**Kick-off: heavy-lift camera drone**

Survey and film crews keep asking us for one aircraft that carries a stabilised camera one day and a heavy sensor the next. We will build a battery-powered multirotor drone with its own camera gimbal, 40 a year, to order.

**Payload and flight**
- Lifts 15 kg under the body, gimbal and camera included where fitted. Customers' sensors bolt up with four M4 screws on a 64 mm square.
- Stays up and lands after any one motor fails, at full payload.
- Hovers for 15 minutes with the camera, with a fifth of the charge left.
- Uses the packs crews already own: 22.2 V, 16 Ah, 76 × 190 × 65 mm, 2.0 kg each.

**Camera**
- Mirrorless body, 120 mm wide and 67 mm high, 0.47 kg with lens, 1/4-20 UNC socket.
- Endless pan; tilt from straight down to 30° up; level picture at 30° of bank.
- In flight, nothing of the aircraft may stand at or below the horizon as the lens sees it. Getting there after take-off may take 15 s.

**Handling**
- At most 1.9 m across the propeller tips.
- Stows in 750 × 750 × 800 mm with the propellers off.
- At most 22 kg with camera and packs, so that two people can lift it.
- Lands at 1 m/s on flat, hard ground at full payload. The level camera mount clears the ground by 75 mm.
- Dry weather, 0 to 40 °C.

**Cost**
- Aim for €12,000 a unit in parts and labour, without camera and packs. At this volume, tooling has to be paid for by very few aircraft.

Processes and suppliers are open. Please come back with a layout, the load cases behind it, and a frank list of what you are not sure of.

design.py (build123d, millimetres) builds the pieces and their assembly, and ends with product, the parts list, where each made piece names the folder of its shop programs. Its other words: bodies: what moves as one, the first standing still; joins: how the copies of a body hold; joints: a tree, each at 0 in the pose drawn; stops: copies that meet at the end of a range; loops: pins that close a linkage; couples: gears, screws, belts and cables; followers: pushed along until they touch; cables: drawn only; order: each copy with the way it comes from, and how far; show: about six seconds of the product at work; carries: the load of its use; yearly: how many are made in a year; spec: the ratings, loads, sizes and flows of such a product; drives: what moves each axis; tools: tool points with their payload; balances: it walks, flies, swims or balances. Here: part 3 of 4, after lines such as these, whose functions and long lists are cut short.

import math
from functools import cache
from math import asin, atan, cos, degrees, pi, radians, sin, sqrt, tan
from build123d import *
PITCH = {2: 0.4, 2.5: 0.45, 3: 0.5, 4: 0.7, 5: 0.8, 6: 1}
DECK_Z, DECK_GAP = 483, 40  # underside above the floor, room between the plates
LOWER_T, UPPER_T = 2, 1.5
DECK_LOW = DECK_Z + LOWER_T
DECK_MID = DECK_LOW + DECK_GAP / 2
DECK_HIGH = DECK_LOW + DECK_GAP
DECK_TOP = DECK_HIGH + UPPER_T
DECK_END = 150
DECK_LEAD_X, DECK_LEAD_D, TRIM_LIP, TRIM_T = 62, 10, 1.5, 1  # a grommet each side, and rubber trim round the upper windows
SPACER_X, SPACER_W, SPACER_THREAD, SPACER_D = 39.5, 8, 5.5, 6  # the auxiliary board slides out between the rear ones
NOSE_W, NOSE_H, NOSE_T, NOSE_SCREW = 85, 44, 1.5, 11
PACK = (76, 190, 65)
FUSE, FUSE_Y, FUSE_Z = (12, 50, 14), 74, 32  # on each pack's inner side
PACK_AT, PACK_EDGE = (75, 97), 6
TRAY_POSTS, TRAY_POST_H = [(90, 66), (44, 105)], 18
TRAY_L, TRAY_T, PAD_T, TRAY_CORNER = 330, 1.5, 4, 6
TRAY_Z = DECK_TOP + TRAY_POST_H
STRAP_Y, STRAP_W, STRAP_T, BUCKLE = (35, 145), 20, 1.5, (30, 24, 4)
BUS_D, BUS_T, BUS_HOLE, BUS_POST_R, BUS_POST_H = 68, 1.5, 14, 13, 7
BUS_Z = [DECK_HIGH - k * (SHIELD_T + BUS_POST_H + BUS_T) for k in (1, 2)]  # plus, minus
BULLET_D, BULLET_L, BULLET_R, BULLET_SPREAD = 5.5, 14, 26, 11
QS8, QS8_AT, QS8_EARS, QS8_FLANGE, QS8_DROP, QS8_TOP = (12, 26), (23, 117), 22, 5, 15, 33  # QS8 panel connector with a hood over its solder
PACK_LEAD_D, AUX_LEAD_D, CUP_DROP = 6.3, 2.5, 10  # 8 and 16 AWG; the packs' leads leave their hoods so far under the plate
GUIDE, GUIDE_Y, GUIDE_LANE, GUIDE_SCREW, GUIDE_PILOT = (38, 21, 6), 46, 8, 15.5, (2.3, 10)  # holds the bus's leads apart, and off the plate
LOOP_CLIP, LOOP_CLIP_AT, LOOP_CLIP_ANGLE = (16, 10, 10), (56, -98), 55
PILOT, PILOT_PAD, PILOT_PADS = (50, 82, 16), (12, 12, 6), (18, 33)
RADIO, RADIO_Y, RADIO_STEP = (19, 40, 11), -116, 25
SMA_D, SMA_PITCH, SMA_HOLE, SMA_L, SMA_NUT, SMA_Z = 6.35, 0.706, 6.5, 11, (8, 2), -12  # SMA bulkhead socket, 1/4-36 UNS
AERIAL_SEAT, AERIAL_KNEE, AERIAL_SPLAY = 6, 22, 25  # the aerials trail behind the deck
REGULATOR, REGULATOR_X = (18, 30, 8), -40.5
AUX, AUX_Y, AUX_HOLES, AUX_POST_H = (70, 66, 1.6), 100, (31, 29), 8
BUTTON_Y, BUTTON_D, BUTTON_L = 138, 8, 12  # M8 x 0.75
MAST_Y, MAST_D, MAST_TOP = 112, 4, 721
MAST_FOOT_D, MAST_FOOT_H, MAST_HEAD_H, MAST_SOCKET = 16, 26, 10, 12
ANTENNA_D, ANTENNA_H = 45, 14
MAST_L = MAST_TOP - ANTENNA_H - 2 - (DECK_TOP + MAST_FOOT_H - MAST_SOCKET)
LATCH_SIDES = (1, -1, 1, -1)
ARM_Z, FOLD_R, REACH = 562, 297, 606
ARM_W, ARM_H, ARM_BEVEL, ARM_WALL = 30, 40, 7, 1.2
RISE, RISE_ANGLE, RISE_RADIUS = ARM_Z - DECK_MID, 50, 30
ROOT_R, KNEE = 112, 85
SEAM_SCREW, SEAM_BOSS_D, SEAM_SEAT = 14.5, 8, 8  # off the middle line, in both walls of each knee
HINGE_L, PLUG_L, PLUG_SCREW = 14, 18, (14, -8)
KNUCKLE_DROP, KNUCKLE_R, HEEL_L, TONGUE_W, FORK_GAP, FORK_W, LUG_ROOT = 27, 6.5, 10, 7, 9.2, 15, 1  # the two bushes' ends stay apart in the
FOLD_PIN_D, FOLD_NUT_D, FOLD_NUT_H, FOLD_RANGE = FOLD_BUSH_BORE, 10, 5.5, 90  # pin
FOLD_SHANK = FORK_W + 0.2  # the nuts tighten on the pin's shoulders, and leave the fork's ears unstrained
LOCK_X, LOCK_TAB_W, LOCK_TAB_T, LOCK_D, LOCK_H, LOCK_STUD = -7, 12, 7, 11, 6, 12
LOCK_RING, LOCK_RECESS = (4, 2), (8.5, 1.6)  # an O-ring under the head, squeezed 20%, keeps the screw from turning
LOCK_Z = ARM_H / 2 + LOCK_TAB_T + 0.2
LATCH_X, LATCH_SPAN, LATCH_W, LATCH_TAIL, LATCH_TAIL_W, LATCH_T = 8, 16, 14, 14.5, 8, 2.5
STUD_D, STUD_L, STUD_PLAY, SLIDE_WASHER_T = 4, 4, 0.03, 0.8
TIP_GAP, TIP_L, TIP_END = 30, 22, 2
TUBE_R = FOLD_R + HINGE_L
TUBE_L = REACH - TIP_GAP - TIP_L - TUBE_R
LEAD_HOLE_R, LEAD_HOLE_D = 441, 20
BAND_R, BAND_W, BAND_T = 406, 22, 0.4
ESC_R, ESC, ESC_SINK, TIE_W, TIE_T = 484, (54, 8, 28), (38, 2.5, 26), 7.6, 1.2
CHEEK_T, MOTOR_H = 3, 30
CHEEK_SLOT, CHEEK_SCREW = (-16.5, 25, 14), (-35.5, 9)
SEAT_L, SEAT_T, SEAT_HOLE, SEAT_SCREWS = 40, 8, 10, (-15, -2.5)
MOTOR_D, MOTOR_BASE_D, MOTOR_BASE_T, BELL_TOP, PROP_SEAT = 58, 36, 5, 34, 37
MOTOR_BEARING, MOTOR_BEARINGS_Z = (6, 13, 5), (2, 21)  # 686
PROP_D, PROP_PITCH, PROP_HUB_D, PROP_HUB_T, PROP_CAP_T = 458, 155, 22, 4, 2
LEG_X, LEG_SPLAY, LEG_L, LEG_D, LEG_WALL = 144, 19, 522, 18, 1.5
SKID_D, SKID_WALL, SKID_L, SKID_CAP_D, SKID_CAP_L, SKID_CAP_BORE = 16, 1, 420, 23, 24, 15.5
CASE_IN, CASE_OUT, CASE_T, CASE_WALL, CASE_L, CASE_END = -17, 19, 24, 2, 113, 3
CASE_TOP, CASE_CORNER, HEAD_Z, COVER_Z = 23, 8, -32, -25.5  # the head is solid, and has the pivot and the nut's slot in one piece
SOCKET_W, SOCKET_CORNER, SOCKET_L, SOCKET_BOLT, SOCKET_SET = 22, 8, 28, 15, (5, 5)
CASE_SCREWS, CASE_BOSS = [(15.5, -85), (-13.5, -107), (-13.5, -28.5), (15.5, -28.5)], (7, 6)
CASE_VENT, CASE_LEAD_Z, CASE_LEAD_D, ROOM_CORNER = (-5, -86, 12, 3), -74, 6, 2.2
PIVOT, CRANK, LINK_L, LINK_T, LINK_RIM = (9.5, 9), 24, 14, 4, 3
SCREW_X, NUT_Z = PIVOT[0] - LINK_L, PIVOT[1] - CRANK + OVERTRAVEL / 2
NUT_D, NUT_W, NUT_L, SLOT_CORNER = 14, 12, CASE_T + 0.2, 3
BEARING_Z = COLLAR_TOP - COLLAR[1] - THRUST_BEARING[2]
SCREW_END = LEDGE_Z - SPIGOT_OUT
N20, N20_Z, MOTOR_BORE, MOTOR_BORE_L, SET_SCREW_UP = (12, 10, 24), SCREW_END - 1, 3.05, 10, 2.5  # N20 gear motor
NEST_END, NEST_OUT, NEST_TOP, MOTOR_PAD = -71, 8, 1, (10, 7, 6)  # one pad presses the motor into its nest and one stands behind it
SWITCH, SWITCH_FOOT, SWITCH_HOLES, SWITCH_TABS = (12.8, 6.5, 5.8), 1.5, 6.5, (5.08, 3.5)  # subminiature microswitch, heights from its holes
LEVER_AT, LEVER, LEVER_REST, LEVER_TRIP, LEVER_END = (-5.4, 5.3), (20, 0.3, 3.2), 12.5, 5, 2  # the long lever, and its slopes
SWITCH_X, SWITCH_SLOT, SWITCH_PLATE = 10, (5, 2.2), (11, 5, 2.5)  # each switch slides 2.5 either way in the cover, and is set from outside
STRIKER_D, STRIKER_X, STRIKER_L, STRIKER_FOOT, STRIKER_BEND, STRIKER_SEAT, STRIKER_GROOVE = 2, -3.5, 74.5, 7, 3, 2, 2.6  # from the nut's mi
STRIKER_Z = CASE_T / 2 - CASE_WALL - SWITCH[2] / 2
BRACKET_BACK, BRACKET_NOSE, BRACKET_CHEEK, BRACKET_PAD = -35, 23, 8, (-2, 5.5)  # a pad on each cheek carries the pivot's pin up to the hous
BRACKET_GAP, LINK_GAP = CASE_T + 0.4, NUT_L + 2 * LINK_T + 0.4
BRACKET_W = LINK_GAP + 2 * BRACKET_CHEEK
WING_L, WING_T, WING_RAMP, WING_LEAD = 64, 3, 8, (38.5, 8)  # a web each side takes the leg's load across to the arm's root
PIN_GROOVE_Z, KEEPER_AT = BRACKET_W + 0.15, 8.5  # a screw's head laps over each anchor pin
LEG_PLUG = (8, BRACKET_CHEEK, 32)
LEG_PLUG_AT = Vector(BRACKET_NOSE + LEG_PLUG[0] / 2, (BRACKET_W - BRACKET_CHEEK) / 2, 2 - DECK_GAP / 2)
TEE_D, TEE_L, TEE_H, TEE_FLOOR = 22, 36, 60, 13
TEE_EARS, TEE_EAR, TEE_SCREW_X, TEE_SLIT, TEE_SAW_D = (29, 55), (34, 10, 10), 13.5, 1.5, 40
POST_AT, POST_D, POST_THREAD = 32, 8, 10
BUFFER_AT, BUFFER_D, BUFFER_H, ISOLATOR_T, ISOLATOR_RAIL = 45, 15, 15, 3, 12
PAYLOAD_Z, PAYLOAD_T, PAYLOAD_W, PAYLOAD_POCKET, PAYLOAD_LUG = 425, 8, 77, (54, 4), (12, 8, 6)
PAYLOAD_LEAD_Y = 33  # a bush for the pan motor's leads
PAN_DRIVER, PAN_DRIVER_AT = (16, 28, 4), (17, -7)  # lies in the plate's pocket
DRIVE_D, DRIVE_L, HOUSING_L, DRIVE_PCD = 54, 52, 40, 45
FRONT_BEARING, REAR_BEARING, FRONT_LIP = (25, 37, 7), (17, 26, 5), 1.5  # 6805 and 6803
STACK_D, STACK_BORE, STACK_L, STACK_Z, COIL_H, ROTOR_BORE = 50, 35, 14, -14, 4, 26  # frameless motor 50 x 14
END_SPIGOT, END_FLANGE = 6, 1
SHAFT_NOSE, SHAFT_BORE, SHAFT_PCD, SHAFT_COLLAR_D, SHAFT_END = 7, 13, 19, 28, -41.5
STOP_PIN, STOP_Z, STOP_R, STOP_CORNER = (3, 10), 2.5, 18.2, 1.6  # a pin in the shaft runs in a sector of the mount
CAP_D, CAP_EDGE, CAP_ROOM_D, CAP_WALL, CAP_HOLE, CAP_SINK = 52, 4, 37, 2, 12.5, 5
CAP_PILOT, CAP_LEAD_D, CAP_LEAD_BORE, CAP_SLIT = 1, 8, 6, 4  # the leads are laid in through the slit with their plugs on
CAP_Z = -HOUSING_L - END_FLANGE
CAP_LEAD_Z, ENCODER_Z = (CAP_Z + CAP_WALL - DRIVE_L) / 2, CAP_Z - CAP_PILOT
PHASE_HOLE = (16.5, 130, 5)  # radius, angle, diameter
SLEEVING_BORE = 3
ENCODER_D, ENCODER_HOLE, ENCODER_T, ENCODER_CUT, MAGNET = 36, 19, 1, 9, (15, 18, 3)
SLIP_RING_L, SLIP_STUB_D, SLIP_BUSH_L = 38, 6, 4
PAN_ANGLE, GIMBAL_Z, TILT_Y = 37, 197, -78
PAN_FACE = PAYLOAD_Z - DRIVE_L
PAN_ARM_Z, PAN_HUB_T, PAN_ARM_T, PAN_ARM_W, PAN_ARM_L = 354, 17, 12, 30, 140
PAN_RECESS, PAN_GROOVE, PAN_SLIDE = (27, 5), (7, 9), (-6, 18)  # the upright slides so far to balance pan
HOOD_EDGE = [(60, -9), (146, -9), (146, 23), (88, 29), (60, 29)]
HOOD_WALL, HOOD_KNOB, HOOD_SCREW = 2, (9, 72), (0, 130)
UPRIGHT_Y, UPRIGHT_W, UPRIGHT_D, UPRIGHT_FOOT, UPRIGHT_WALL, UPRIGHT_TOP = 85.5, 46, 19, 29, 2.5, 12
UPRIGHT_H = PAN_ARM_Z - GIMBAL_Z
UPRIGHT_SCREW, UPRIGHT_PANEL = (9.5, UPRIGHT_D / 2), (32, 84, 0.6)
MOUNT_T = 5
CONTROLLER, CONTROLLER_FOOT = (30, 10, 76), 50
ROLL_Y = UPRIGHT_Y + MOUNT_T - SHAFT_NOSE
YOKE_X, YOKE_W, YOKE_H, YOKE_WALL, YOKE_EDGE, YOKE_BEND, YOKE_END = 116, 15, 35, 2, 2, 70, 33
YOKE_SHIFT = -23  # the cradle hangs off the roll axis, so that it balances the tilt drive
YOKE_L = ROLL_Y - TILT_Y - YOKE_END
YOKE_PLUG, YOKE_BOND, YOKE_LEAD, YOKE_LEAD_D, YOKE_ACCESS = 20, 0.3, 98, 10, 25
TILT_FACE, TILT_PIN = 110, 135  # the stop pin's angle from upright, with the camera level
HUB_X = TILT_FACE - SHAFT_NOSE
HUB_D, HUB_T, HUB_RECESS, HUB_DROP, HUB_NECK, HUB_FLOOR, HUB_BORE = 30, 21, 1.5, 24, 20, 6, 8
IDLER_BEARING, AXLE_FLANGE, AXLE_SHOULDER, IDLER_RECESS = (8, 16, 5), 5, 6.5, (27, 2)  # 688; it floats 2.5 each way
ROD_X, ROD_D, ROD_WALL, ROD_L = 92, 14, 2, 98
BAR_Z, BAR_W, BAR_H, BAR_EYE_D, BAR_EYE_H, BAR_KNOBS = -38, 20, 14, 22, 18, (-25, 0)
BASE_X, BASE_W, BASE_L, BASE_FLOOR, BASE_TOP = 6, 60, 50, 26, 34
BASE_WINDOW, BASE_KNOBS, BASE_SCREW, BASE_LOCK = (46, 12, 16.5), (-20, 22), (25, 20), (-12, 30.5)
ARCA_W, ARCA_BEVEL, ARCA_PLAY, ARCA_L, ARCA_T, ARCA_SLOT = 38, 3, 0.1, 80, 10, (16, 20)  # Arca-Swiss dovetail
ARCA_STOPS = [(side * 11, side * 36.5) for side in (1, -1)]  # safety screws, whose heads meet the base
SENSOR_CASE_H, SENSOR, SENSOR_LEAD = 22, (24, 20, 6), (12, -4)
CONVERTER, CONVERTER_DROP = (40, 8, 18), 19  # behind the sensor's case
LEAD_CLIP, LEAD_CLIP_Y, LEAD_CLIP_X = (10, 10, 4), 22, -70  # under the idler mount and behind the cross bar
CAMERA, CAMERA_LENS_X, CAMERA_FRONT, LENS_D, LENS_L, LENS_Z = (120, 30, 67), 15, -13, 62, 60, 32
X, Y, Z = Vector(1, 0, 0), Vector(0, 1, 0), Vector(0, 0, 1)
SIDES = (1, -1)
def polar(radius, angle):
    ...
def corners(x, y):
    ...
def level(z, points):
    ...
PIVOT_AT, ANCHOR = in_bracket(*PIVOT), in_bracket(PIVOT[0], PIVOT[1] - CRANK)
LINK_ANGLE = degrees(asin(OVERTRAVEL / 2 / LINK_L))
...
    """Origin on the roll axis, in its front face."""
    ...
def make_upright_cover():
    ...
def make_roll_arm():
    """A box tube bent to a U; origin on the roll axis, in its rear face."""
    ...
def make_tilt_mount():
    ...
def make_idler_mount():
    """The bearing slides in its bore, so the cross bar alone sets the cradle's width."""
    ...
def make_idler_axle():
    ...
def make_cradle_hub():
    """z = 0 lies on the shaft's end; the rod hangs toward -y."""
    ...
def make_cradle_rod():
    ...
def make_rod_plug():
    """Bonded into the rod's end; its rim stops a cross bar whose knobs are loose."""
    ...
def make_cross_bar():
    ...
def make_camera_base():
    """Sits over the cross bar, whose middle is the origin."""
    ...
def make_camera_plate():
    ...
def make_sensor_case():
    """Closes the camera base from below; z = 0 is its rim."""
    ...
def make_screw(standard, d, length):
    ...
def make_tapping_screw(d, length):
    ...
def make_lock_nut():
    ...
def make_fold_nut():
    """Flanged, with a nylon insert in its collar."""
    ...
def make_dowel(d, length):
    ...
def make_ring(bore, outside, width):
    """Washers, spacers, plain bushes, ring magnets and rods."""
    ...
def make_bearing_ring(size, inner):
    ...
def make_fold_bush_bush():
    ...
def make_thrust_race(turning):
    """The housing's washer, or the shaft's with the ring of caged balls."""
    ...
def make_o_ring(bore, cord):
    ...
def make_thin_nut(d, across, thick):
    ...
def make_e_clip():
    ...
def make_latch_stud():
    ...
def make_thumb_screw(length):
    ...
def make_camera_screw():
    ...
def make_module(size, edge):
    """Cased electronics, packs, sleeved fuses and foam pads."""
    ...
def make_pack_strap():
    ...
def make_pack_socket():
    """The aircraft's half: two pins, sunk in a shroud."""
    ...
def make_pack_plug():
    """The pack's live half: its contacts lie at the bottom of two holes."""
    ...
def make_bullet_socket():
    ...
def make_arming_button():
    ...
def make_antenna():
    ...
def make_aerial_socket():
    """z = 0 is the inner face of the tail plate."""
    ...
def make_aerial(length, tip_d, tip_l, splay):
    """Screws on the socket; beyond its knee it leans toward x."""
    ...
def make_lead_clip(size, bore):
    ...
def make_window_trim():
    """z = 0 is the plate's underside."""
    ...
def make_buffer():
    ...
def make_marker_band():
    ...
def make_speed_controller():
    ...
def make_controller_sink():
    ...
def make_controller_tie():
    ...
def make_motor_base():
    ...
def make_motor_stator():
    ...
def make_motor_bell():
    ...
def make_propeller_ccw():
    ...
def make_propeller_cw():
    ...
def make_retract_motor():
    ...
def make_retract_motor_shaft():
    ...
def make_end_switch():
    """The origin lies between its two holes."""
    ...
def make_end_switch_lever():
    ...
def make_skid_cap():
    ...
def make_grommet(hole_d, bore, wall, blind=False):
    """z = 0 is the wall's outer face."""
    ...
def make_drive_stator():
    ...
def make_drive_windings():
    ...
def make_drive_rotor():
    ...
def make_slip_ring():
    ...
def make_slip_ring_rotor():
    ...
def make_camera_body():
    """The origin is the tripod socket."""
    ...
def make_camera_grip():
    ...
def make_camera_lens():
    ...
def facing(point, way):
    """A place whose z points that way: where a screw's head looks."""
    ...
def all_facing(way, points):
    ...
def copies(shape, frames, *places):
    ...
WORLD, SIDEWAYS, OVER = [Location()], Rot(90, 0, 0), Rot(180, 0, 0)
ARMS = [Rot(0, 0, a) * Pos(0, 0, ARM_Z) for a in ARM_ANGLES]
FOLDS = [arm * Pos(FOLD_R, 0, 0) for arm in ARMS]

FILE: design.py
KNUCKLES = [fold * Pos(0, 0, -KNUCKLE_DROP) * SIDEWAYS for fold in FOLDS]
STUDS = [fold * facing((LATCH_X, side * ARM_W / 2, 0), side * Y) for fold, side in zip(FOLDS, LATCH_SIDES)]
CATCHES = [fold * facing((LATCH_X - LATCH_SPAN, side * ARM_W / 2, 0), side * Y) for fold, side in zip(FOLDS, LATCH_SIDES)]
LATCHES = [fold * Pos(LATCH_X, side * (ARM_W / 2 + SLIDE_WASHER_T + LATCH_T / 2) + LATCH_T / 2, 0) * SIDEWAYS for fold, side in zip(FOLDS, LATCH_SIDES)]
ROOTS = [arm * Pos(ROOT_R, 0, -RISE) * SIDEWAYS for arm in ARMS]
HALVES = [arm * flip for arm in ARMS for flip in (Location(), OVER)]  # upper, lower
TIPS = [arm * Pos(REACH, 0, 0) for arm in ARMS]
MOTORS = [half * Pos(REACH, 0, MOTOR_H) for half in HALVES]
ROTORS = [Pos(motor.position) * (OVER if k % 2 else Location()) for k, motor in enumerate(MOTORS)]
PROPS = [Pos((rotor * Pos(0, 0, PROP_SEAT + PROP_HUB_T / 2)).position) for rotor in ROTORS]
CLOCKWISE, ANTICLOCKWISE = (0, 3, 4, 7), (1, 2, 5, 6)
ESCS = [half * Pos(ESC_R, ARM_W / 2, 0) for half in HALVES]
BRACKETS = [Rot(0, 0, a) * Pos(LEG_X, 0, DECK_MID) for a in (0, 180)]
LEGS = [bracket * Rot(0, -LEG_SPLAY, 0) for bracket in BRACKETS]
PINS = [bracket * Pos(PIVOT_AT[0], -BRACKET_W / 2, PIVOT_AT[1]) * Rot(-90, 0, 0) for bracket in BRACKETS]
CASES = [leg * SIDEWAYS for leg in LEGS]
SPINDLES = [leg * Pos(SCREW_X, 0, 0) for leg in LEGS]
NUTS = [case * Pos(SCREW_X, NUT_Z, 0) for case in CASES]
MOTOR_PADS = [Pos(SCREW_X + 3, N20_Z - MOTOR_PAD[1] / 2, CASE_T / 2 - CASE_WALL - MOTOR_PAD[2]), Pos(SCREW_X, N20_Z - N20[2], CASE_WALL + (MOTOR_PAD[1] - CASE_T) / 2) * SIDEWAYS]
SWITCH_SEATS = [case * Pos(SWITCH_X, y, STRIKER_Z) for case in CASES for y in SWITCH_Y]
SWITCHES = [seat * turn * Pos(0, 0, -SWITCH[2] / 2) for seat, turn in zip(SWITCH_SEATS, [Rot(0, 180, 0), Rot(0, 0, 180)] * 2)]
LEVER_ANGLES = [LEVER_TRIP, LEVER_REST] * 2
LEVERS = [switch * Pos(*LEVER_AT, SWITCH[2] / 2) * Rot(0, 0, angle) for switch, angle in zip(SWITCHES, LEVER_ANGLES)]
TEES = [leg * Pos(0, 0, -LEG_L) for leg in LEGS]
TRAYS = [Rot(0, 0, a) * Pos(PACK_AT[0], 0, TRAY_Z) for a in (0, 180)]
SOCKETS = [Pos(x, y, DECK_TOP) * Rot(0, 0, 0 if y > 0 else 180) for x, y in corners(*QS8_AT)]  # key and plus pole look away from the centre on all four
GUIDES = [Pos(0, side * GUIDE_Y, DECK_HIGH) * SIDEWAYS for side in SIDES]
LOOP_CLIPS = [Pos(side * LOOP_CLIP_AT[0], LOOP_CLIP_AT[1], DECK_LOW) * Rot(0, 0, side * LOOP_CLIP_ANGLE) for side in SIDES]
NOSE, TAIL = (Rot(0, 0, a) * Pos(0, -DECK_END, DECK_MID) * SIDEWAYS for a in (0, 180))
AERIALS = [TAIL * Pos(-k * RADIO_STEP, SMA_Z, 0) for k in (-1, 0, 1)]
BUSES = [Pos(0, 0, z) for z in BUS_Z]
BUFFER_TOPS = [Pos(*p, DECK_LOW + BUFFER_H + ISOLATOR_T) for p in corners(BUFFER_AT, BUFFER_AT)]
MAST_Z = DECK_TOP + MAST_FOOT_H - MAST_SOCKET
PAN_DRIVER_SEAT = Pos(*PAN_DRIVER_AT, PAYLOAD_Z + PAYLOAD_T - PAYLOAD_POCKET[1])
GIMBAL = Rot(0, 0, PAN_ANGLE)
PAN_ARM, UPRIGHT = GIMBAL * Pos(0, 0, PAN_ARM_Z), GIMBAL * Pos(0, UPRIGHT_Y, GIMBAL_Z)
YOKE, CRADLE = GIMBAL * Pos(0, ROLL_Y, GIMBAL_Z), GIMBAL * Pos(YOKE_SHIFT, TILT_Y, GIMBAL_Z)
DRIVES = [Pos(0, 0, PAN_FACE) * Rot(0, 180, 0), UPRIGHT * Pos(0, MOUNT_T, 0) * SIDEWAYS, CRADLE * Pos(TILT_FACE, 0, 0) * Rot(0, -90, 0)]
OUTPUTS = [drive * Rot(0, 0, turn) for drive, turn in zip(DRIVES, (-PAN_ANGLE, 0, TILT_PIN - 90))]
HUBS = [CRADLE * Location(Plane((side * HUB_X, 0, 0), x_dir=-side * Y, z_dir=-side * X)) for side in SIDES]
AXLE = HUBS[1] * Rot(0, 180, 0)
BAR, CAMERA_BASE = CRADLE * Pos(0, 0, BAR_Z), CRADLE * Pos(BASE_X, 0, BAR_Z)
CAMERA_AT = CAMERA_BASE * Pos(0, ARCA_SLOT[0], BASE_FLOOR + ARCA_T)
SENSOR_CASE = CAMERA_BASE * Pos(0, 0, -BAR_H / 2 - 0.1)
CONVERTER_SEAT = SENSOR_CASE * Pos(0, (BASE_L + CONVERTER[1]) / 2, -CONVERTER_DROP)
BAR_WAYS = [Vector(polar(1, angle - 90)) for angle in BAR_KNOBS]
CLIPS = [CRADLE * Pos(-YOKE_X, LEAD_CLIP_Y, -YOKE_H / 2) * OVER, BAR * Location(Plane((LEAD_CLIP_X, BAR_W / 2, 0), x_dir=Z, z_dir=Y))]
SET_SCREW_Z = sqrt((LEG_D / 2) ** 2 - (SOCKET_SET[0] - 1.5) ** 2) + 3
CHEEK_FACE = ARM_W / 2 + CHEEK_T

if __name__ == "__main__":
    button_3x5, button_3x6, button_3x8 = (make_screw("ISO7380", 3, length) for length in (5, 6, 8))
    button_4x6, button_4x8, button_4x10 = (make_screw("ISO7380", 4, length) for length in (6, 8, 10))
    cap_3x8, cap_3x10, cap_3x12 = (make_screw("ISO4762", 3, length) for length in (8, 10, 12))
    cap_25x8, button_25x6, lock_nut, washer_4 = make_screw("ISO4762", 2.5, 8), make_screw("ISO7380", 2.5, 6), make_lock_nut(), make_ring(4.3, 9, 0.8)
    lead_bush = make_ring(CAP_LEAD_BORE, CAP_LEAD_D, PAYLOAD_T)
    assembly = Compound(children=[
        Pos(0, 0, DECK_Z) * make_lower_plate(),  # Lower plate-1
        Pos(0, 0, DECK_HIGH) * make_upper_plate(),  # Upper plate-1
        NOSE * make_nose_plate(),  # Nose plate-1
        TAIL * make_tail_plate(),  # Tail plate-1
        *copies(button_3x6, [NOSE, TAIL], *all_facing(Z, level(NOSE_T, corners(SPACER_X, NOSE_SCREW)))),  # End plate screw
        *copies(make_deck_spacer(), WORLD, *[Pos(*p, DECK_MID) for p in SPACERS]),  # Deck spacer
        *copies(button_3x6, WORLD, *all_facing(-Z, level(DECK_Z, SPACERS)), *all_facing(Z, level(DECK_TOP, SPACERS))),  # Spacer screw
        *copies(button_3x8, WORLD, *all_facing(-Z, level(DECK_Z, ROOT_SCREWS)), *all_facing(Z, level(DECK_TOP, ROOT_SCREWS))),  # Root screw
        *copies(button_4x8, WORLD, *all_facing(-Z, level(DECK_Z, BRACKET_SCREWS)), *all_facing(Z, level(DECK_TOP, BRACKET_SCREWS))),  # Bracket screw
        *copies(make_ring(3, SPACER_D, TRAY_POST_H), WORLD, *all_facing(Z, level(DECK_TOP, TRAY_SCREWS))),  # Tray post
        *copies(button_3x6, WORLD, *all_facing(-Z, level(DECK_HIGH, TRAY_SCREWS)), *all_facing(Z, level(TRAY_Z + TRAY_T, TRAY_SCREWS))),  # Tray screw
        *copies(make_battery_tray(), TRAYS),  # Battery tray
        *copies(make_grip_pad(), TRAYS, Pos(0, 0, TRAY_T)),  # Grip pad
        *copies(make_module(PACK, PACK_EDGE), TRAYS, *[Pos(0, side * PACK_AT[1], TRAY_T + PAD_T) for side in SIDES]),  # Flight pack

        *copies(make_module(FUSE, 3), TRAYS, *[Pos(-(PACK[0] + FUSE[0]) / 2, side * FUSE_Y, TRAY_T + PAD_T + FUSE_Z) for side in SIDES]),  # Pack fuse
        *copies(make_pack_strap(), TRAYS, *[Pos(0, side * y, TRAY_T + PAD_T) for side in SIDES for y in STRAP_Y]),  # Pack strap
        *copies(make_pack_socket(), SOCKETS),  # Pack socket
        *copies(make_pack_plug(), SOCKETS),  # Pack plug
        *copies(button_25x6, WORLD, *all_facing(-Z, level(DECK_HIGH, QS8_SCREWS))),  # Socket screw
        *copies(make_window_trim(), [Pos(0, 0, DECK_HIGH)], Rot(0, 0, 90), Rot(0, 0, 270)),  # Window trim
        *copies(make_grommet(DECK_LEAD_D, 7, UPPER_T), WORLD, *all_facing(Z, level(DECK_TOP, DECK_LEADS))),  # Deck grommet
        *copies(make_lead_guide(), GUIDES),  # Lead guide
        *copies(make_tapping_screw(2.9, 9.5), WORLD, *all_facing(Z, level(DECK_TOP, GUIDE_SCREWS))),  # Guide screw
        *copies(make_lead_clip(LOOP_CLIP, PACK_LEAD_D), LOOP_CLIPS),  # Loop clip
        *copies(make_bus_plate(), BUSES),  # Bus plate
        *copies(make_bullet_socket(), BUSES, *[Rot(0, 0, a) * Pos(BULLET_R, 0, BUS_T) for a in BULLET_ANGLES]),  # Bullet socket
        *copies(make_ring(3.2, 7, BUS_POST_H), BUSES, *all_facing(Z, level(BUS_T, BUS_SCREWS))),  # Bus insulator
        *copies(make_bus_shield(), BUSES, Pos(0, 0, BUS_T + BUS_POST_H)),  # Bus shield
        *copies(make_screw("ISO7380", 3, 25), WORLD, *all_facing(Z, level(DECK_TOP, BUS_SCREWS))),  # Bus screw
        *copies(lock_nut, WORLD, *all_facing(-Z, level(BUS_Z[1], BUS_SCREWS))),  # Bus nut
        Pos(0, AUX_Y, DECK_LOW + AUX_POST_H) * make_auxiliary_board(),  # Auxiliary board-1
        *copies(make_ring(3, SPACER_D, AUX_POST_H), WORLD, *all_facing(Z, level(DECK_LOW, AUX_SCREWS))),  # Board spacer
        *copies(button_3x5, WORLD, *all_facing(Z, level(DECK_LOW + AUX_POST_H + AUX[2], AUX_SCREWS)), *all_facing(-Z, level(DECK_Z, AUX_SCREWS))),  # Board screw
        *copies(make_module(PILOT_PAD, 0), WORLD, *[Pos(*p, DECK_TOP) for p in corners(*PILOT_PADS)]),  # Autopilot damper
        Pos(0, 0, DECK_TOP + PILOT_PAD[2]) * make_module(PILOT, 2),  # Autopilot-1
        Pos(REGULATOR_X, 0, DECK_LOW) * make_module(REGULATOR, 1),  # Backup regulator-1
        Pos(-RADIO_STEP, RADIO_Y, DECK_LOW) * make_module(RADIO, 1),  # Control receiver-1
        Pos(0, RADIO_Y, DECK_LOW) * make_module(RADIO, 1),  # Telemetry radio-1
        Pos(RADIO_STEP, RADIO_Y, DECK_LOW) * make_module(RADIO, 1),  # Video transmitter-1
        *copies(make_aerial_socket(), AERIALS),  # Aerial socket
        *copies(make_thin_nut(SMA_D, *SMA_NUT), AERIALS, Pos(0, 0, NOSE_T)),  # Aerial nut
        AERIALS[0] * make_aerial(70, 8, 50, AERIAL_SPLAY),  # Control aerial-1
        AERIALS[1] * make_aerial(90, 9, 75, 0),  # Telemetry aerial-1
        AERIALS[2] * make_aerial(65, 17, 16, -AERIAL_SPLAY),  # Video aerial-1
        Pos(0, BUTTON_Y, DECK_TOP) * make_arming_button(),  # Arming button-1
        facing((0, BUTTON_Y, DECK_HIGH), -Z) * make_thin_nut(BUTTON_D, 13, 4),  # Button nut-1
        Pos(0, MAST_Y, DECK_TOP) * make_mast_foot(),  # Mast foot-1
        facing((0, MAST_Y, DECK_HIGH), -Z) * button_4x8,  # Mast screw-1
        Pos(0, MAST_Y, MAST_Z) * make_ring(0, MAST_D, MAST_L),  # Mast-1
        Pos(0, MAST_Y, MAST_TOP - ANTENNA_H - MAST_HEAD_H) * make_mast_head(),  # Mast head-1
        Pos(0, MAST_Y, MAST_TOP - ANTENNA_H) * make_antenna(),  # Satellite antenna-1

        *copies(make_root_shell_right(), ROOTS),  # Root shell right
        *copies(make_root_shell_left(), ROOTS),  # Root shell left
        *copies(make_screw("ISO4762", 2.5, 14), ROOTS, *all_facing(-Z, level(-SEAM_SEAT, SEAM_SCREWS))),  # Seam screw
        *copies(make_root_hinge(), FOLDS),  # Root hinge
        *copies(button_3x5, FOLDS, *[facing((-HINGE_L - PLUG_SCREW[0], side * ARM_W / 2, PLUG_SCREW[1]), side * Y) for side in SIDES]),  # Shell screw
        *copies(make_fold_pin(), KNUCKLES),  # Fold pin
        *copies(make_fold_nut(), KNUCKLES, *[facing((0, 0, side * FOLD_SHANK / 2), side * Z) for side in SIDES]),  # Fold nut
        *copies(make_latch_stud(), CATCHES),  # Catch stud
        *copies(make_arm_hinge(), FOLDS),  # Arm hinge
        *copies(make_fold_bush_bush(), KNUCKLES, *[facing((0, 0, -side * TONGUE_W / 2), -side * Z) for side in SIDES]),  # Fold bush
        *copies(make_safety_screw(), FOLDS, Pos(LOCK_X, 0, LOCK_Z)),  # Safety screw
        *copies(make_o_ring(*LOCK_RING), FOLDS, Pos(LOCK_X, 0, LOCK_Z - LOCK_RECESS[1] / 2)),  # Safety ring
        *copies(make_fold_latch(), LATCHES),  # Fold latch
        *copies(make_latch_stud(), STUDS),  # Latch stud
        *copies(make_ring(4.3, 9, SLIDE_WASHER_T), STUDS),  # Latch washer
        *copies(make_ring(4.3, 9, 0.5), STUDS, Pos(0, 0, SLIDE_WASHER_T + LATCH_T + 0.1)),  # Latch spring
        *copies(make_arm_tube(), ARMS, Pos(TUBE_R, 0, 0)),  # Arm tube
        *copies(button_3x5, ARMS, *[facing((TUBE_R + x, side * ARM_W / 2, PLUG_SCREW[1]), side * Y) for side in SIDES for x in (PLUG_SCREW[0], TUBE_L - PLUG_SCREW[0])]),  # Tube screw
        *copies(make_marker_band(), ARMS[:2], Pos(BAND_R, 0, 0)),  # Marker band
        *copies(make_grommet(LEAD_HOLE_D, 15, ARM_WALL), HALVES, facing((LEAD_HOLE_R, ARM_W / 2, 0), Y)),  # Arm grommet
        *copies(make_arm_tip(), TIPS, Pos(-TIP_GAP, 0, 0)),  # Arm tip
        *copies(make_motor_cheek(), TIPS, Pos(0, CHEEK_FACE, 0) * SIDEWAYS, Pos(0, -ARM_W / 2, 0) * SIDEWAYS),  # Motor cheek
        *copies(button_3x8, TIPS, *[facing((CHEEK_SCREW[0], side * CHEEK_FACE, up * CHEEK_SCREW[1]), side * Y) for side in SIDES for up in SIDES]),  # Cheek screw
        *copies(button_3x8, TIPS, *[facing((x, side * CHEEK_FACE, up * (MOTOR_H - SEAT_T / 2)), side * Y) for side in SIDES for up in SIDES for x in SEAT_SCREWS]),  # Seat screw
        *copies(make_motor_plate(), MOTORS),  # Motor plate
        *copies(cap_3x12, MOTORS, *all_facing(-Z, level(-SEAT_T, MOTOR_SCREWS))),  # Motor screw
        *copies(make_motor_base(), MOTORS),  # Motor base
        *copies(make_motor_stator(), MOTORS),  # Motor stator
        *copies(make_ring(*MOTOR_BEARING), MOTORS, *[Pos(0, 0, z) for z in MOTOR_BEARINGS_Z]),  # Motor bearing
        *copies(make_motor_bell(), ROTORS),  # Motor bell
        *copies(make_propeller_cw(), [PROPS[k] for k in CLOCKWISE]),  # Propeller CW
        *copies(make_propeller_ccw(), [PROPS[k] for k in ANTICLOCKWISE]),  # Propeller CCW
        *copies(make_propeller_cap(), ROTORS, Pos(0, 0, PROP_SEAT + PROP_HUB_T)),  # Propeller cap
        *copies(cap_3x10, ROTORS, *all_facing(Z, level(PROP_SEAT + PROP_HUB_T + PROP_CAP_T, PROP_SCREWS))),  # Propeller screw
        *copies(make_speed_controller(), ESCS),  # Speed controller
        *copies(make_controller_sink(), ESCS),  # Controller heat sink
        *copies(make_controller_tie(), ARMS, Pos(ESC_R, 0, 0)),  # Controller tie

        *copies(make_leg_bracket(), BRACKETS),  # Leg bracket
        *copies(make_grommet(WING_LEAD[1], 5, WING_T), BRACKETS, facing((BRACKET_BACK, WING_LEAD[0], 0), -X)),  # Wing grommet
        *copies(make_module(LEG_PLUG, 1), BRACKETS, Pos(LEG_PLUG_AT)),  # Leg plug
        *copies(make_leg_pin(), PINS),  # Leg pin
        *copies(make_e_clip(), PINS, Pos(0, 0, PIN_GROOVE_Z + 0.05)),  # Pin clip
        *copies(make_anchor_pin(), BRACKETS, *[facing((ANCHOR[0], side * BRACKET_W / 2, ANCHOR[1]), -side * Y) for side in SIDES]),  # Anchor pin
        *copies(button_4x6, BRACKETS, *[facing((KEEPER[0], side * BRACKET_W / 2, KEEPER[1]), side * Y) for side in SIDES]),  # Keeper screw
        *copies(make_retract_housing(), CASES),  # Retract housing
        *copies(make_retract_cover(), CASES, Pos(0, 0, CASE_T / 2 - CASE_WALL)),  # Retract cover
        *copies(button_25x6, CASES, *all_facing(Z, level(CASE_T / 2, CASE_SCREWS))),  # Cover screw
        *copies(make_grommet(CASE_LEAD_D, 4, CASE_WALL), LEGS, facing((CASE_OUT, 0, CASE_LEAD_Z), X)),  # Retract grommet
        *copies(make_pivot_sleeve(), CASES, Pos(*PIVOT, 0)),  # Pivot sleeve
        *copies(make_thrust_bush(), SPINDLES, Pos(0, 0, HEAD_Z)),  # Thrust bush
        *copies(make_thrust_race(True), SPINDLES, Pos(0, 0, BEARING_Z)),  # Thrust bearing shaft washer
        *copies(make_thrust_race(False), SPINDLES, Pos(0, 0, BEARING_Z)),  # Thrust bearing housing washer
        *copies(make_thrust_plate(), SPINDLES, Pos(0, 0, BEARING_Z) * OVER),  # Thrust plate
        *copies(make_lead_screw(), SPINDLES),  # Lead screw
        *copies(make_screw("ISO4026", 2.5, 3), SPINDLES, facing((0, -4, SCREW_END + SET_SCREW_UP), -Y)),  # Hub set screw
        *copies(make_retract_motor(), SPINDLES, Pos(0, 0, N20_Z)),  # Retract motor
        *copies(make_retract_motor_shaft(), SPINDLES, Pos(0, 0, N20_Z)),  # Retract motor shaft
        *copies(make_motor_pad(), CASES, *MOTOR_PADS),  # Motor pad
        *copies(make_trunnion_nut(), NUTS),  # Trunnion nut
        *copies(make_striker_wire(), NUTS, Pos(STRIKER_X, 0, STRIKER_Z)),  # Striker wire
        *copies(make_end_switch(), SWITCHES),  # End switch
        *copies(make_end_switch_lever(), LEVERS),  # End switch lever
        *copies(make_switch_plate(), SWITCH_SEATS, Pos(0, 0, -SWITCH[2] / 2 - SWITCH_PLATE[2])),  # Switch plate
        *copies(make_screw("ISO4762", 2, 10), CASES, *all_facing(Z, level(CASE_T / 2, SWITCH_SCREWS))),  # Switch screw
        *copies(make_retract_link(), NUTS, *[Pos(0, 0, side * (NUT_L + LINK_GAP) / 4 - LINK_T / 2) * Rot(0, 0, -LINK_ANGLE) for side in SIDES]),  # Retract link
        *copies(make_leg_tube(), TEES, Pos(0, 0, TEE_FLOOR)),  # Leg tube
        *copies(make_screw("ISO7380", 3, 30), LEGS, facing((0, -SOCKET_W / 2, -CASE_L - SOCKET_BOLT), -Y)),  # Leg bolt
        *copies(lock_nut, LEGS, facing((0, SOCKET_W / 2, -CASE_L - SOCKET_BOLT), Y)),  # Leg nut
        *copies(make_screw("ISO4026", 3, 3), CASES, *[place for side in SIDES for place in all_facing(side * Z, level(side * SET_SCREW_Z, SET_SCREWS))]),  # Leg set screw
        *copies(make_skid_tee(), TEES),  # Skid tee
        *copies(cap_3x10, TEES, *all_facing(-Y, [(TEE_SCREW_X, -TEE_EAR[1] / 2, z) for z in TEE_EARS])),  # Pinch screw
        *copies(make_skid(), TEES, Pos(0, SKID_L / 2, 0) * SIDEWAYS),  # Skid
        *copies(make_skid_cap(), TEES, *[facing((0, side * SKID_L / 2, 0), side * Y) for side in SIDES]),  # Skid cap

        *copies(make_buffer(), WORLD, *all_facing(Z, level(DECK_LOW, corners(BUFFER_AT, BUFFER_AT)))),  # Payload isolator
        *copies(button_4x6, WORLD, *all_facing(-Z, level(DECK_Z, corners(BUFFER_AT, BUFFER_AT)))),  # Isolator screw
        *copies(washer_4, BUFFER_TOPS),  # Isolator washer
        *copies(button_4x8, BUFFER_TOPS, Pos(0, 0, 0.8)),  # Isolator top screw
        Pos(0, 0, DECK_LOW + BUFFER_H) * make_isolator_plate(),  # Isolator plate-1
        *copies(make_payload_post(), WORLD, *all_facing(Z, level(PAYLOAD_Z + PAYLOAD_T, corners(POST_AT, POST_AT)))),  # Payload post
        *copies(button_4x10, WORLD, *all_facing(Z, level(DECK_LOW + BUFFER_H + ISOLATOR_T, corners(POST_AT, POST_AT)))),  # Post screw
        Pos(0, 0, PAYLOAD_Z) * make_payload_plate(),  # Payload plate-1
        Pos(0, PAYLOAD_LEAD_Y, PAYLOAD_Z) * lead_bush,  # Plate lead bush-1
        PAN_DRIVER_SEAT * make_module(PAN_DRIVER, 0.5),  # Pan driver-1
        *copies(make_screw("ISO4762", 4, 16), WORLD, *all_facing(-Z, level(PAYLOAD_Z, corners(POST_AT, POST_AT)))),  # Payload screw

        *copies(make_drive_housing(), DRIVES),  # Drive housing
        *copies(make_drive_stator(), DRIVES, Pos(0, 0, STACK_Z)),  # Drive stator
        *copies(make_drive_windings(), DRIVES, Pos(0, 0, STACK_Z)),  # Drive windings
        *copies(make_bearing_ring(FRONT_BEARING, False), DRIVES, Pos(0, 0, -FRONT_LIP) * OVER),  # Front bearing outer ring
        *copies(make_bearing_ring(FRONT_BEARING, True), DRIVES, Pos(0, 0, -FRONT_LIP) * OVER),  # Front bearing inner ring
        *copies(make_bearing_ring(REAR_BEARING, False), DRIVES, Pos(0, 0, END_SPIGOT - HOUSING_L) * OVER),  # Rear bearing outer ring
        *copies(make_bearing_ring(REAR_BEARING, True), DRIVES, Pos(0, 0, END_SPIGOT - HOUSING_L) * OVER),  # Rear bearing inner ring
        *copies(make_drive_shaft(), OUTPUTS),  # Drive shaft
        *copies(make_drive_rotor(), OUTPUTS, Pos(0, 0, STACK_Z)),  # Drive rotor
        *copies(make_ring(*MAGNET), OUTPUTS, Pos(0, 0, SHAFT_END - MAGNET[2])),  # Encoder magnet
        *copies(make_dowel(*STOP_PIN), OUTPUTS[1:], facing((0, SHAFT_BORE / 2, STOP_Z), Y)),  # Stop pin
        *copies(make_bearing_plate(), DRIVES),  # Bearing plate
        *copies(button_25x6, DRIVES, *[facing((*polar(DRIVE_D / 2, a), END_SCREW_Z), Vector(polar(1, a))) for a in END_ANGLES]),  # Housing screw
        *copies(make_encoder_board(), DRIVES, Pos(0, 0, ENCODER_Z) * Rot(0, 180, 0)),  # Encoder board
        *copies(make_ring(SLEEVING_BORE, PHASE_HOLE[2], END_SPIGOT + END_FLANGE), DRIVES, Pos(*polar(*PHASE_HOLE[:2]), CAP_Z)),  # Phase lead bush
        *copies(make_drive_cap(), DRIVES),  # Drive cap
        *copies(lead_bush, DRIVES, facing((0, CAP_ROOM_D / 2, CAP_LEAD_Z), Y)),  # Cap lead bush
        *copies(make_screw("ISO4762", 2.5, 20), DRIVES[:1], *all_facing(-Z, level(PAYLOAD_POCKET[1] - PAYLOAD_T - DRIVE_L, CAP_SCREWS))),  # Pan drive screw
        *copies(make_screw("ISO4762", 2.5, 12), DRIVES[1:], *all_facing(-Z, level(CAP_SINK - DRIVE_L, CAP_SCREWS))),  # Cap screw
        *copies(make_screw("ISO10642", 3, 10), DRIVES[1:], *all_facing(Z, level(MOUNT_T, FACE_SCREWS))),  # Face screw
        DRIVES[1] * Pos(0, 0, -DRIVE_L) * OVER * make_grommet(CAP_HOLE, 8, CAP_WALL),  # Cap grommet-1
        DRIVES[2] * Pos(0, 0, -DRIVE_L) * OVER * make_grommet(CAP_HOLE, 8, CAP_WALL, blind=True),  # Cap plug-1
        DRIVES[0] * Pos(0, 0, -DRIVE_L) * make_slip_ring(),  # Slip ring-1
        DRIVES[0] * Pos(0, 0, -DRIVE_L) * make_slip_ring_rotor(),  # Slip ring rotor-1
        DRIVES[0] * Pos(0, 0, SLIP_RING_L + 1 - DRIVE_L) * make_ring(SLIP_STUB_D, SHAFT_BORE, SLIP_BUSH_L),  # Slip ring bush-1
        PAN_ARM * make_pan_arm(),  # Pan arm-1
        *copies(cap_3x12, [PAN_ARM], *all_facing(-Z, level(PAN_RECESS[1], SHAFT_SCREWS))),  # Pan hub screw
        PAN_ARM * Pos(0, 0, PAN_ARM_T) * make_pan_hood(),  # Pan hood-1
        PAN_ARM * Pos(*HOOD_KNOB, PAN_ARM_T + HOOD_EDGE[-1][1]) * make_thumb_screw(40),  # Hood knob-1
        PAN_ARM * Pos(*HOOD_SCREW, PAN_ARM_T + 4) * make_screw("ISO4762", 4, 12),  # Hood screw-1
        UPRIGHT * make_upright(),  # Upright-1
        *copies(make_screw("ISO4762", 4, 20), [UPRIGHT], *[Pos(side * UPRIGHT_SCREW[0], UPRIGHT_SCREW[1], UPRIGHT_H + PAN_ARM_T) for side in SIDES]),  # Upright screw
        UPRIGHT * Pos(0, UPRIGHT_WALL + CONTROLLER[1] / 2, CONTROLLER_FOOT) * make_module(CONTROLLER, 1),  # Gimbal controller-1
        UPRIGHT * Pos(0, UPRIGHT_D, 0) * make_upright_cover(),  # Upright cover-1
        *copies(make_screw("ISO4762", 2.5, 10), [UPRIGHT], *all_facing(Y, [(x, UPRIGHT_D + 4, z) for x, z in BACK_HOLES])),  # Back screw
        YOKE * make_roll_arm(),  # Roll arm-1
        *copies(cap_3x8, [YOKE], *all_facing(-Y, [(x, -YOKE_WALL, z) for x, z in SHAFT_SCREWS])),  # Roll hub screw
        YOKE * facing((0, -YOKE_W, 0), -Y) * make_grommet(YOKE_ACCESS, 19, YOKE_WALL, blind=True),  # Access plug-1
        YOKE * facing((YOKE_SHIFT + YOKE_X + YOKE_W / 2, -YOKE_LEAD, 0), X) * make_grommet(YOKE_LEAD_D, 7, YOKE_WALL),  # Roll arm grommet-1
        YOKE * facing((YOKE_SHIFT - YOKE_X, -YOKE_LEAD, -YOKE_H / 2), -Z) * make_grommet(CASE_LEAD_D, 4, YOKE_WALL),  # Sensor grommet-1
        *copies(make_lead_clip(LEAD_CLIP, 2), CLIPS),  # Lead clip
        *copies(make_screw("ISO7380", 3, 10), [YOKE], *[facing((YOKE_SHIFT + side * (YOKE_X + YOKE_W / 2), YOKE_PLUG / 2 - YOKE_L, 0), side * X) for side in SIDES]),  # Mount screw
        CRADLE * Pos(TILT_FACE, 0, 0) * Rot(0, 90, 0) * make_tilt_mount(),  # Tilt mount-1
        CRADLE * Pos(-YOKE_X, 0, 0) * Rot(0, -90, 0) * make_idler_mount(),  # Idler mount-1
        AXLE * Pos(0, 0, AXLE_FLANGE + AXLE_SHOULDER) * make_bearing_ring(IDLER_BEARING, False),  # Idler bearing outer ring-1
        AXLE * Pos(0, 0, AXLE_FLANGE + AXLE_SHOULDER) * make_bearing_ring(IDLER_BEARING, True),  # Idler bearing inner ring-1
        AXLE * make_idler_axle(),  # Idler axle-1
        AXLE * Pos(0, 0, AXLE_FLANGE + AXLE_SHOULDER + IDLER_BEARING[2]) * washer_4,  # Axle washer-1
        AXLE * Pos(0, 0, AXLE_FLANGE + AXLE_SHOULDER + IDLER_BEARING[2] + 0.8) * button_4x8,  # Axle screw-1
        *copies(make_cradle_hub(), HUBS),  # Cradle hub
        *copies(lead_bush, HUBS[:1], Location(), Pos(0, 0, HUB_T) * OVER),  # Hub lead bush

        *copies(make_screw("ISO4762", 3, 25), HUBS, *all_facing(Z, level(HUB_T, HUB_SCREWS))),  # Cradle screw
        *copies(make_cradle_rod(), [CRADLE], *[Pos(side * ROD_X, 0, -HUB_FLOOR - ROD_L) for side in SIDES]),  # Cradle rod
        *copies(make_rod_plug(), [CRADLE], *[Pos(side * ROD_X, 0, -HUB_FLOOR - ROD_L) * OVER for side in SIDES]),  # Rod plug
        BAR * make_cross_bar(),  # Cross bar-1
        *copies(make_thumb_screw(8), [BAR], *[facing(Vector(x, 0, 1) + way * (ROD_D / 2 + 8), way) for x, way in zip((-ROD_X, ROD_X), BAR_WAYS)]),  # Bar knob
        CAMERA_BASE * make_camera_base(),  # Camera base-1
        *copies(make_thumb_screw(16), [CAMERA_BASE], *all_facing(-Y, [(x, -BAR_W / 2 - 16, 0) for x in BASE_KNOBS]), facing((ARCA_W / 2 - ARCA_BEVEL + 16, *BASE_LOCK), X)),  # Base knob
        SENSOR_CASE * make_sensor_case(),  # Sensor case-1
        SENSOR_CASE * Pos(0, 0, 2 - SENSOR_CASE_H) * make_module(SENSOR, 0.5),  # Gimbal sensor-1
        CONVERTER_SEAT * make_module(CONVERTER, 1),  # Video converter-1
        *copies(cap_25x8, [SENSOR_CASE], *all_facing(-Z, level(-4, corners(*BASE_SCREW)))),  # Sensor case screw
        CAMERA_BASE * Pos(0, 0, BASE_FLOOR) * make_camera_plate(),  # Camera plate-1
        *copies(make_screw("ISO4762", 3, 6), [CAMERA_BASE], *all_facing(-Z, level(BASE_FLOOR, ARCA_STOPS))),  # Plate stop screw
        CAMERA_AT * Pos(0, 0, -ARCA_T / 2) * OVER * make_camera_screw(),  # Camera screw-1
        CAMERA_AT * make_camera_body(),  # Camera body-1
        CAMERA_AT * make_camera_grip(),  # Camera grip-1
        CAMERA_AT * facing((0, CAMERA_FRONT, LENS_Z), -Y) * make_camera_lens(),  # Camera lens-1
    ])


# ---- The product ----

def one(name, k=0):
    return f"{name}-{k + 1}"


def some(name, k, each):
    """The k-th set of that many copies."""
    return [one(name, k * each + j) for j in range(each)]


def point(frame, *at):
    return [round(v, 3) for v in (frame * Pos(*at or (0, 0, 0))).position]


def way(frame, direction):
    return [round(v, 5) for v in (frame * Pos(direction)).position - frame.position]


def put(names, frame, direction, travel):
    return {"put": [names] if isinstance(names, str) else names, "from": way(frame, direction), "travel": travel}


def group(name, steps, frame, direction, travel):
    return [{"group": name, "steps": steps}, put("@" + name, frame, direction, travel)]


def up_and_in(names, frame, travel):
    """Laid in from the cover's side of a retract, then slid so far up the leg."""
    return {"put": [names] if isinstance(names, str) else names, "path": [way(frame, -travel * Z), way(frame, -25 * Y)]}


def first(*names):
    return {"put": list(names)}


def thread(d, start, end, male=False, pitch=None):
    return {"male": male, "d": d, "pitch": pitch or PITCH[d], "from": list(start), "to": list(end)}


def made(material, finish, *names):
    return {name: {"folder": name.lower().replace(" ", "_"), "material": material, "finish": finish} for name in names}


def standard(size, *names, **more):
    return {name: {"bought": size, **more} for name in names}


def unit(title, material, finish, grams, *threads):
    return {"bought": title, "material": material, "finish": finish, "grams": grams, **({"threads": list(threads)} if threads else {})}


W = Location()
BLACK, RED, BRIGHT, CARBON = "black anodised", "#a3161a anodised", "plain aluminium", "#232326 anodised"
OUTRUNNER = "brushless outrunner motor 5020, 460 KV, 6S, 60 A, 85 A for 60 s, 68 N thrust"
ESC_NAME, QS8_NAME = "brushless speed controller 6S 100 A with heat sink", "QS8-S anti-spark connector, keyed, 150 A, 300 A peak"
GEAR_MOTOR, END_SWITCH = "micro metal gear motor N20 high power, 12 V, 140 rpm, 0.08 N m", "subminiature microswitch 12.8 x 5.8 x 6.5 with long plain lever of 20, gold contacts"
TORQUE_MOTOR, SLIP_RING = "frameless brushless gimbal motor, stack 50 x 14 on a 26 bore, 24 V winding, 0.42 N m at 1.7 A", "capsule slip ring 12.5 x 38, 24 ways of 2 A"
THRUST_NAME = "miniature thrust ball bearing F6-12M, 6 x 12 x 4.5, 2.2 kN at rest"
CAMERA_NAME, PROP_NAME = "mirrorless camera 24 MP with 16-50 mm lens", "carbon propeller 18 x 6.1 inch"
PIECES = {
    **made("aluminium 7075-T6", CARBON, "Lower plate", "Upper plate", "Battery tray", "Isolator plate", "Root shell right", "Root shell left", "Leg tube"),
    **made("aluminium 6063-T6", CARBON, "Arm tube"),
    **made("aluminium 6061-T6", CARBON, "Skid", "Cradle rod"),
    **made("aluminium 7075-T6", BRIGHT, "Root hinge", "Arm hinge", "Arm tip", "Retract housing", "Retract cover", "Thrust plate", "Fold latch"),
    **made("aluminium 7075-T6", RED, "Motor cheek", "Safety screw"),
    **made("aluminium 6061-T6", RED, "Deck spacer"),
    **made("aluminium 7075-T6", BLACK, "Motor plate", "Propeller cap", "Leg bracket", "Skid tee", "Drive shaft", "Idler axle"),
    **made("aluminium 6061-T6", BLACK, "Drive housing", "Bearing plate", "Drive cap", "Pan arm", "Upright", "Tilt mount", "Idler mount", "Cradle hub", "Cross bar", "Camera base", "Camera plate", "Mast foot", "Rod plug"),
    **made("aluminium 6063-T6", BLACK, "Roll arm"),
    **made("aluminium 6061-T6", BRIGHT, "Payload plate", "Payload post", "Mast head"),
    **made("aluminium 5052-H32", "#55544f paint", "Nose plate", "Tail plate"),
    **made("alloy steel 42CrMo4", "zinc steel", "Fold pin", "Lead screw", "Leg pin", "Anchor pin"),
    **made("stainless steel 304", "stainless steel", "Retract link", "Striker wire", "Switch plate"),
    **made("phosphor bronze", "bronze", "Trunnion nut", "Pivot sleeve", "Thrust bush"),
    **made("copper", "copper", "Bus plate"),
    **made("PET", "black plastic", "Bus shield"),
    **made("foam", "black foam", "Grip pad", "Motor pad"),
    **made("PA12", "black plastic", "Pan hood", "Upright cover", "Sensor case", "Lead guide"),
    **made("FR4", "green", "Auxiliary board", "Encoder board"),
    **standard("ISO7380 M2.5x6", "Socket screw", "Cover screw", "Housing screw"),
    **standard("ISO7380 M3x5", "Shell screw", "Tube screw", "Board screw"),
    **standard("ISO7380 M3x6", "Tray screw", "Spacer screw", "End plate screw"),
    **standard("ISO7380 M3x8", "Root screw", "Cheek screw", "Seat screw"),
    **standard("ISO7380 M3x10", "Mount screw"),
    **standard("ISO7380 M3x30", "Leg bolt"),
    **standard("ISO7380 M4x6", "Isolator screw", "Keeper screw"),
    **standard("ISO7380 M4x8", "Bracket screw", "Mast screw", "Axle screw", "Isolator top screw"),
    **standard("ISO7380 M4x10", "Post screw"),
    **standard("ISO4762 M2x10", "Switch screw"),
    **standard("ISO4762 M2.5x8", "Sensor case screw"),
    **standard("ISO4762 M2.5x10", "Back screw"),
    **standard("ISO4762 M2.5x12", "Cap screw"),
    **standard("ISO4762 M2.5x14", "Seam screw"),
    **standard("ISO4762 M2.5x20", "Pan drive screw"),
    **standard("ISO4762 M3x6", "Plate stop screw"),
    **standard("ISO4762 M3x8", "Roll hub screw"),
    **standard("ISO4762 M3x10", "Propeller screw", "Pinch screw"),
    **standard("ISO4762 M3x12", "Motor screw", "Pan hub screw"),
    **standard("ISO4762 M3x25", "Cradle screw"),
    **standard("ISO4762 M4x12", "Hood screw"),
    **standard("ISO4762 M4x16", "Payload screw"),
    **standard("ISO4762 M4x20", "Upright screw"),
    **standard("ISO10642 M3x10", "Face screw"),
    **standard("TAPPING 2.9x9.5", "Guide screw"),
    **standard("ISO4026 M2.5x3", "Hub set screw"),
    **standard("ISO4026 M3x3", "Leg set screw"),
    **standard("ISO2338 3x10", "Stop pin"),
    **standard("ISO10511 M3", "Leg nut"),
    **standard("ISO4035 M8x0.75", "Button nut"),
    **standard("ORING 4x2", "Safety ring"),
    **standard("ISO7089 M4", "Axle washer", "Isolator washer"),
    **standard("NYLON M4", "Latch washer"),
    **standard("DIN137 M4", "Latch spring"),
    **standard("DIN6799 6", "Pin clip"),
    **standard("BEARING 6805", "Front bearing outer ring", "Front bearing inner ring"),
    **standard("BEARING 6803", "Rear bearing outer ring", "Rear bearing inner ring"),
    **standard("BEARING 688", "Idler bearing outer ring", "Idler bearing inner ring"),
    "Tray post": unit("aluminium round spacer M3 x 18, threaded, outside 6", "aluminium", RED, 1.1, thread(3, (0, 0, 0), (0, 0, TRAY_POST_H))),
    "Board spacer": unit("aluminium round spacer M3 x 8, threaded, outside 6", "aluminium", BRIGHT, 0.5, thread(3, (0, 0, 0), (0, 0, AUX_POST_H))),
    "Bus insulator": unit("nylon spacer M3 x 7, plain, outside 7", "PA6", "white plastic", 0.3),
    "Bus screw": unit("nylon button head screw M3 x 25", "PA6", "black plastic", 0.2, thread(3, (0, 0, 0), (0, 0, -25), True)),
    "Bus nut": unit("nylon nut M3", "PA6", "black plastic", 0.1, thread(3, (0, 0, 0), (0, 0, 4))),
    "Bullet socket": unit("gold-plated bullet socket 4 mm, 100 A", "brass", "gold", 1.2),
    "Flight pack": unit("lithium polymer battery pack 6S 22.2 V 16000 mAh 25C with balance lead", "lithium polymer", "#38383a plastic", 2000),
    "Pack fuse": unit("MIDI fuse 32 V 175 A, its lugs bolted on, in a sleeve", "copper in a sleeve", "black plastic", 14),
    "Pack strap": unit("hook-and-loop battery strap 20 x 350 with buckle", "fabric", "black fabric", 7),
    "Pack socket": unit(QS8_NAME + ", male panel half with brass inserts and hood", "PA6", "black plastic", 22, *[thread(2.5, (side * QS8_EARS / 2, 0, 0), (side * QS8_EARS / 2, 0, QS8_FLANGE)) for side in SIDES]),
    "Pack plug": unit(QS8_NAME + ", female cable half", "PA6", "#b01e1e plastic", 18),
    "Window trim": unit("rubber edge trim, U-section 2.5 x 3.5 for 1.5 sheet, cut to length", "rubber", "black rubber", 1.7),
    "Deck grommet": unit("low rubber grommet for a 10 mm hole in a 1.5 mm wall, bore 7", "rubber", "black rubber", 0.4),
    "Loop clip": unit("self-adhesive cable clip 16 x 10 for a 6.3 mm lead", "PA6", "black plastic", 0.8),
    "Backup regulator": unit("step-down regulator, 6S to 5 V 3 A, with its own fuse", "FR4 in a sleeve", "black plastic", 8),
    "Autopilot": unit("autopilot with gyroscopes, accelerometers, barometer and log card, two 5 V inlets, 2 W, 14 outputs, 4 switch inputs", "ABS", "black plastic", 38),
    "Autopilot damper": unit("self-adhesive damping foam pad 12 x 12 x 6", "foam", "black foam", 0.2),
    "Telemetry radio": unit("telemetry radio 433 MHz, 5 V 0.5 W", "ABS", "black plastic", 14),
    "Control receiver": unit("radio control receiver 2.4 GHz, 5 V 0.5 W", "ABS", "black plastic", 12),
    "Video transmitter": unit("video transmitter 5.8 GHz, 12 V 3 W", "aluminium", BLACK, 18),
    "Aerial socket": unit("SMA bulkhead socket on an RG178 pigtail", "brass", "gold", 3, thread(SMA_D, (0, 0, 0), (0, 0, SMA_L), True, SMA_PITCH)),
    "Aerial nut": unit("SMA panel nut 1/4-36 UNS", "brass", "gold", 0.4, thread(SMA_D, (0, 0, 0), (0, 0, SMA_NUT[1]), pitch=SMA_PITCH)),
    **{name: unit(title + ", SMA plug, with a knee", "copper in TPU", "black plastic", grams, thread(SMA_D, (0, 0, AERIAL_SEAT), (0, 0, SMA_L), pitch=SMA_PITCH))
       for name, title, grams in (("Control aerial", "dipole aerial 2.4 GHz", 8), ("Telemetry aerial", "helical aerial 433 MHz", 12), ("Video aerial", "circularly polarised aerial 5.8 GHz", 9))},
    "Arming button": unit("arming push button 8 mm with lamp, 5 V", "PA6", "#b01e1e plastic", 2, thread(BUTTON_D, (0, 0, 0), (0, 0, -BUTTON_L), True, 0.75)),
    "Mast": unit("pultruded carbon rod 4 mm, cut to length", "carbon fibre", "#2b2b2d plastic", 3.2),
    "Satellite antenna": unit("satellite receiver with compass, 5 V 0.3 W", "ABS", "#3a3a38 plastic", 26),
    "Fold bush": unit("flanged composite bush 6 x 8 x 4, flange 12", "mild steel strip with sintered bronze and PTFE lining", "tin-plated steel", 1.13),
    "Fold nut": unit("flanged lock nut M4 with nylon insert, 7 across flats", "aluminium", RED, 0.5, thread(4, (0, 0, 0), (0, 0, FOLD_NUT_H))),
    **{name: unit("shoulder screw 4 x 4, M3, stainless", "stainless steel", "stainless steel", 1.4, thread(3, (0, 0, 0), (0, 0, -4), True)) for name in ("Latch stud", "Catch stud")},
    "Marker band": unit("reflective marker tape 22 mm, self-adhesive", "PVC", "#ffa51e plastic", 1.3),
    "Motor base": unit(OUTRUNNER, "aluminium 7075", BLACK, 26, *[thread(3, (x, y, 0), (x, y, MOTOR_BASE_T)) for x, y in MOTOR_SCREWS]),
    "Motor stator": unit(OUTRUNNER, "copper on silicon steel", "copper", 160),
    "Motor bearing": unit(OUTRUNNER, "bearing steel", "steel", 2.7),
    "Motor bell": unit(OUTRUNNER, "aluminium, steel and neodymium magnets", BLACK, 104, *[thread(3, (x, y, PROP_SEAT), (x, y, PROP_SEAT - 6)) for x, y in PROP_SCREWS]),
    "Propeller CW": unit(PROP_NAME + ", clockwise", "carbon fibre", "#2b2b2d plastic", 33),
    "Propeller CCW": unit(PROP_NAME + ", anticlockwise", "carbon fibre", "#2b2b2d plastic", 33),
    "Speed controller": unit(ESC_NAME, "FR4 in a sleeve", "black plastic", 40),
    "Controller heat sink": unit(ESC_NAME, "aluminium", BRIGHT, 6),
    "Controller tie": unit("nylon cable tie, 7.6 wide, drawn tight and trimmed", "pa66", "black plastic", 2.5),
    "Arm grommet": unit("rubber grommet for a 20 mm hole in a 1.2 mm wall, bore 15", "rubber", "black rubber", 1),
    "Retract motor": unit(GEAR_MOTOR, "steel", "zinc steel", 9.3),
    "Retract motor shaft": unit(GEAR_MOTOR, "steel", "steel", 0.7),
    "Thrust bearing shaft washer": unit(THRUST_NAME, "bearing steel", "steel", 1.3),
    "Thrust bearing housing washer": unit(THRUST_NAME, "bearing steel", "steel", 0.9),
    "Wing grommet": unit("rubber grommet for an 8 mm hole, 8 x 5, 3 mm panel", "rubber", "black rubber", 0.3),
    "Leg plug": unit("keyed in-line plug and socket, 6 poles, 2 A, latched", "PA6", "white plastic", 2),
    "End switch": unit(END_SWITCH, "PBT", "black plastic", 0.55),
    "End switch lever": unit(END_SWITCH, "stainless steel", "stainless steel", 0.1),
    "Skid cap": unit("rubber cap over tube dia. 16", "rubber", "black rubber", 5),
    "Payload isolator": unit("rubber buffer mount 15 x 15 M4, two tapped holes", "steel plates on rubber", "black rubber", 7, thread(4, (0, 0, 0), (0, 0, 5)), thread(4, (0, 0, BUFFER_H), (0, 0, BUFFER_H - 5))),
    "Drive stator": unit(TORQUE_MOTOR, "laminated silicon steel", "steel", 69.3),
    "Drive windings": unit(TORQUE_MOTOR, "copper, potted", "copper", 43),
    "Drive rotor": unit(TORQUE_MOTOR, "steel ring with neodymium magnets", "nickel", 48.8),
    "Encoder magnet": unit("ring magnet 18 x 15 x 3, magnetised across, neodymium", "neodymium", "nickel", 1.8),
    "Slip ring": unit(SLIP_RING, "ABS", "black plastic", 11),
    "Slip ring rotor": unit(SLIP_RING, "ABS", "black plastic", 3),
    "Slip ring bush": unit("soft rubber bush 6 x 13, 4 long", "rubber", "black rubber", 0.5),
    "Cap grommet": unit("rubber grommet for a 12.5 mm hole, 2 mm panel", "rubber", "black rubber", 0.6),
    "Cap plug": unit("low rubber blanking plug for a 12.5 mm hole in a 2 mm wall", "rubber", "black rubber", 0.7),
    "Access plug": unit("low rubber blanking plug for a 25 mm hole in a 2 mm wall", "rubber", "black rubber", 2),
    **{name: unit("rubber grommet for a 6 mm hole, 6 x 4, 2 mm panel", "rubber", "black rubber", 0.2) for name in ("Retract grommet", "Sensor grommet")},
    "Roll arm grommet": unit("rubber grommet for a 10 mm hole, 10 x 7, 2 mm panel", "rubber", "black rubber", 0.4),
    "Lead clip": unit("self-adhesive cable clip 10 x 10 for a 2 mm lead", "PA6", "black plastic", 0.2),
    "Phase lead bush": unit("rubber cable bush 3 x 5, 7 long", "rubber", "black rubber", 0.1),
    **{name: unit("rubber cable bush 6 x 8, 8 long, split", "rubber", "black rubber", 0.2) for name in ("Cap lead bush", "Plate lead bush", "Hub lead bush")},
    "Gimbal controller": unit("three-axis brushless gimbal controller with encoder inputs, 6S, 5 A a motor, CAN port, 5 V 1 A outlet", "FR4 in a case", "black plastic", 32),
    "Pan driver": unit("gimbal motor driver on CAN with encoder input, 6S, 5 A", "FR4 in a sleeve", "black plastic", 4),
    "Video converter": unit("HDMI to composite video converter with shutter trigger, 5 V 1.5 W", "FR4 in a case", "black plastic", 12),
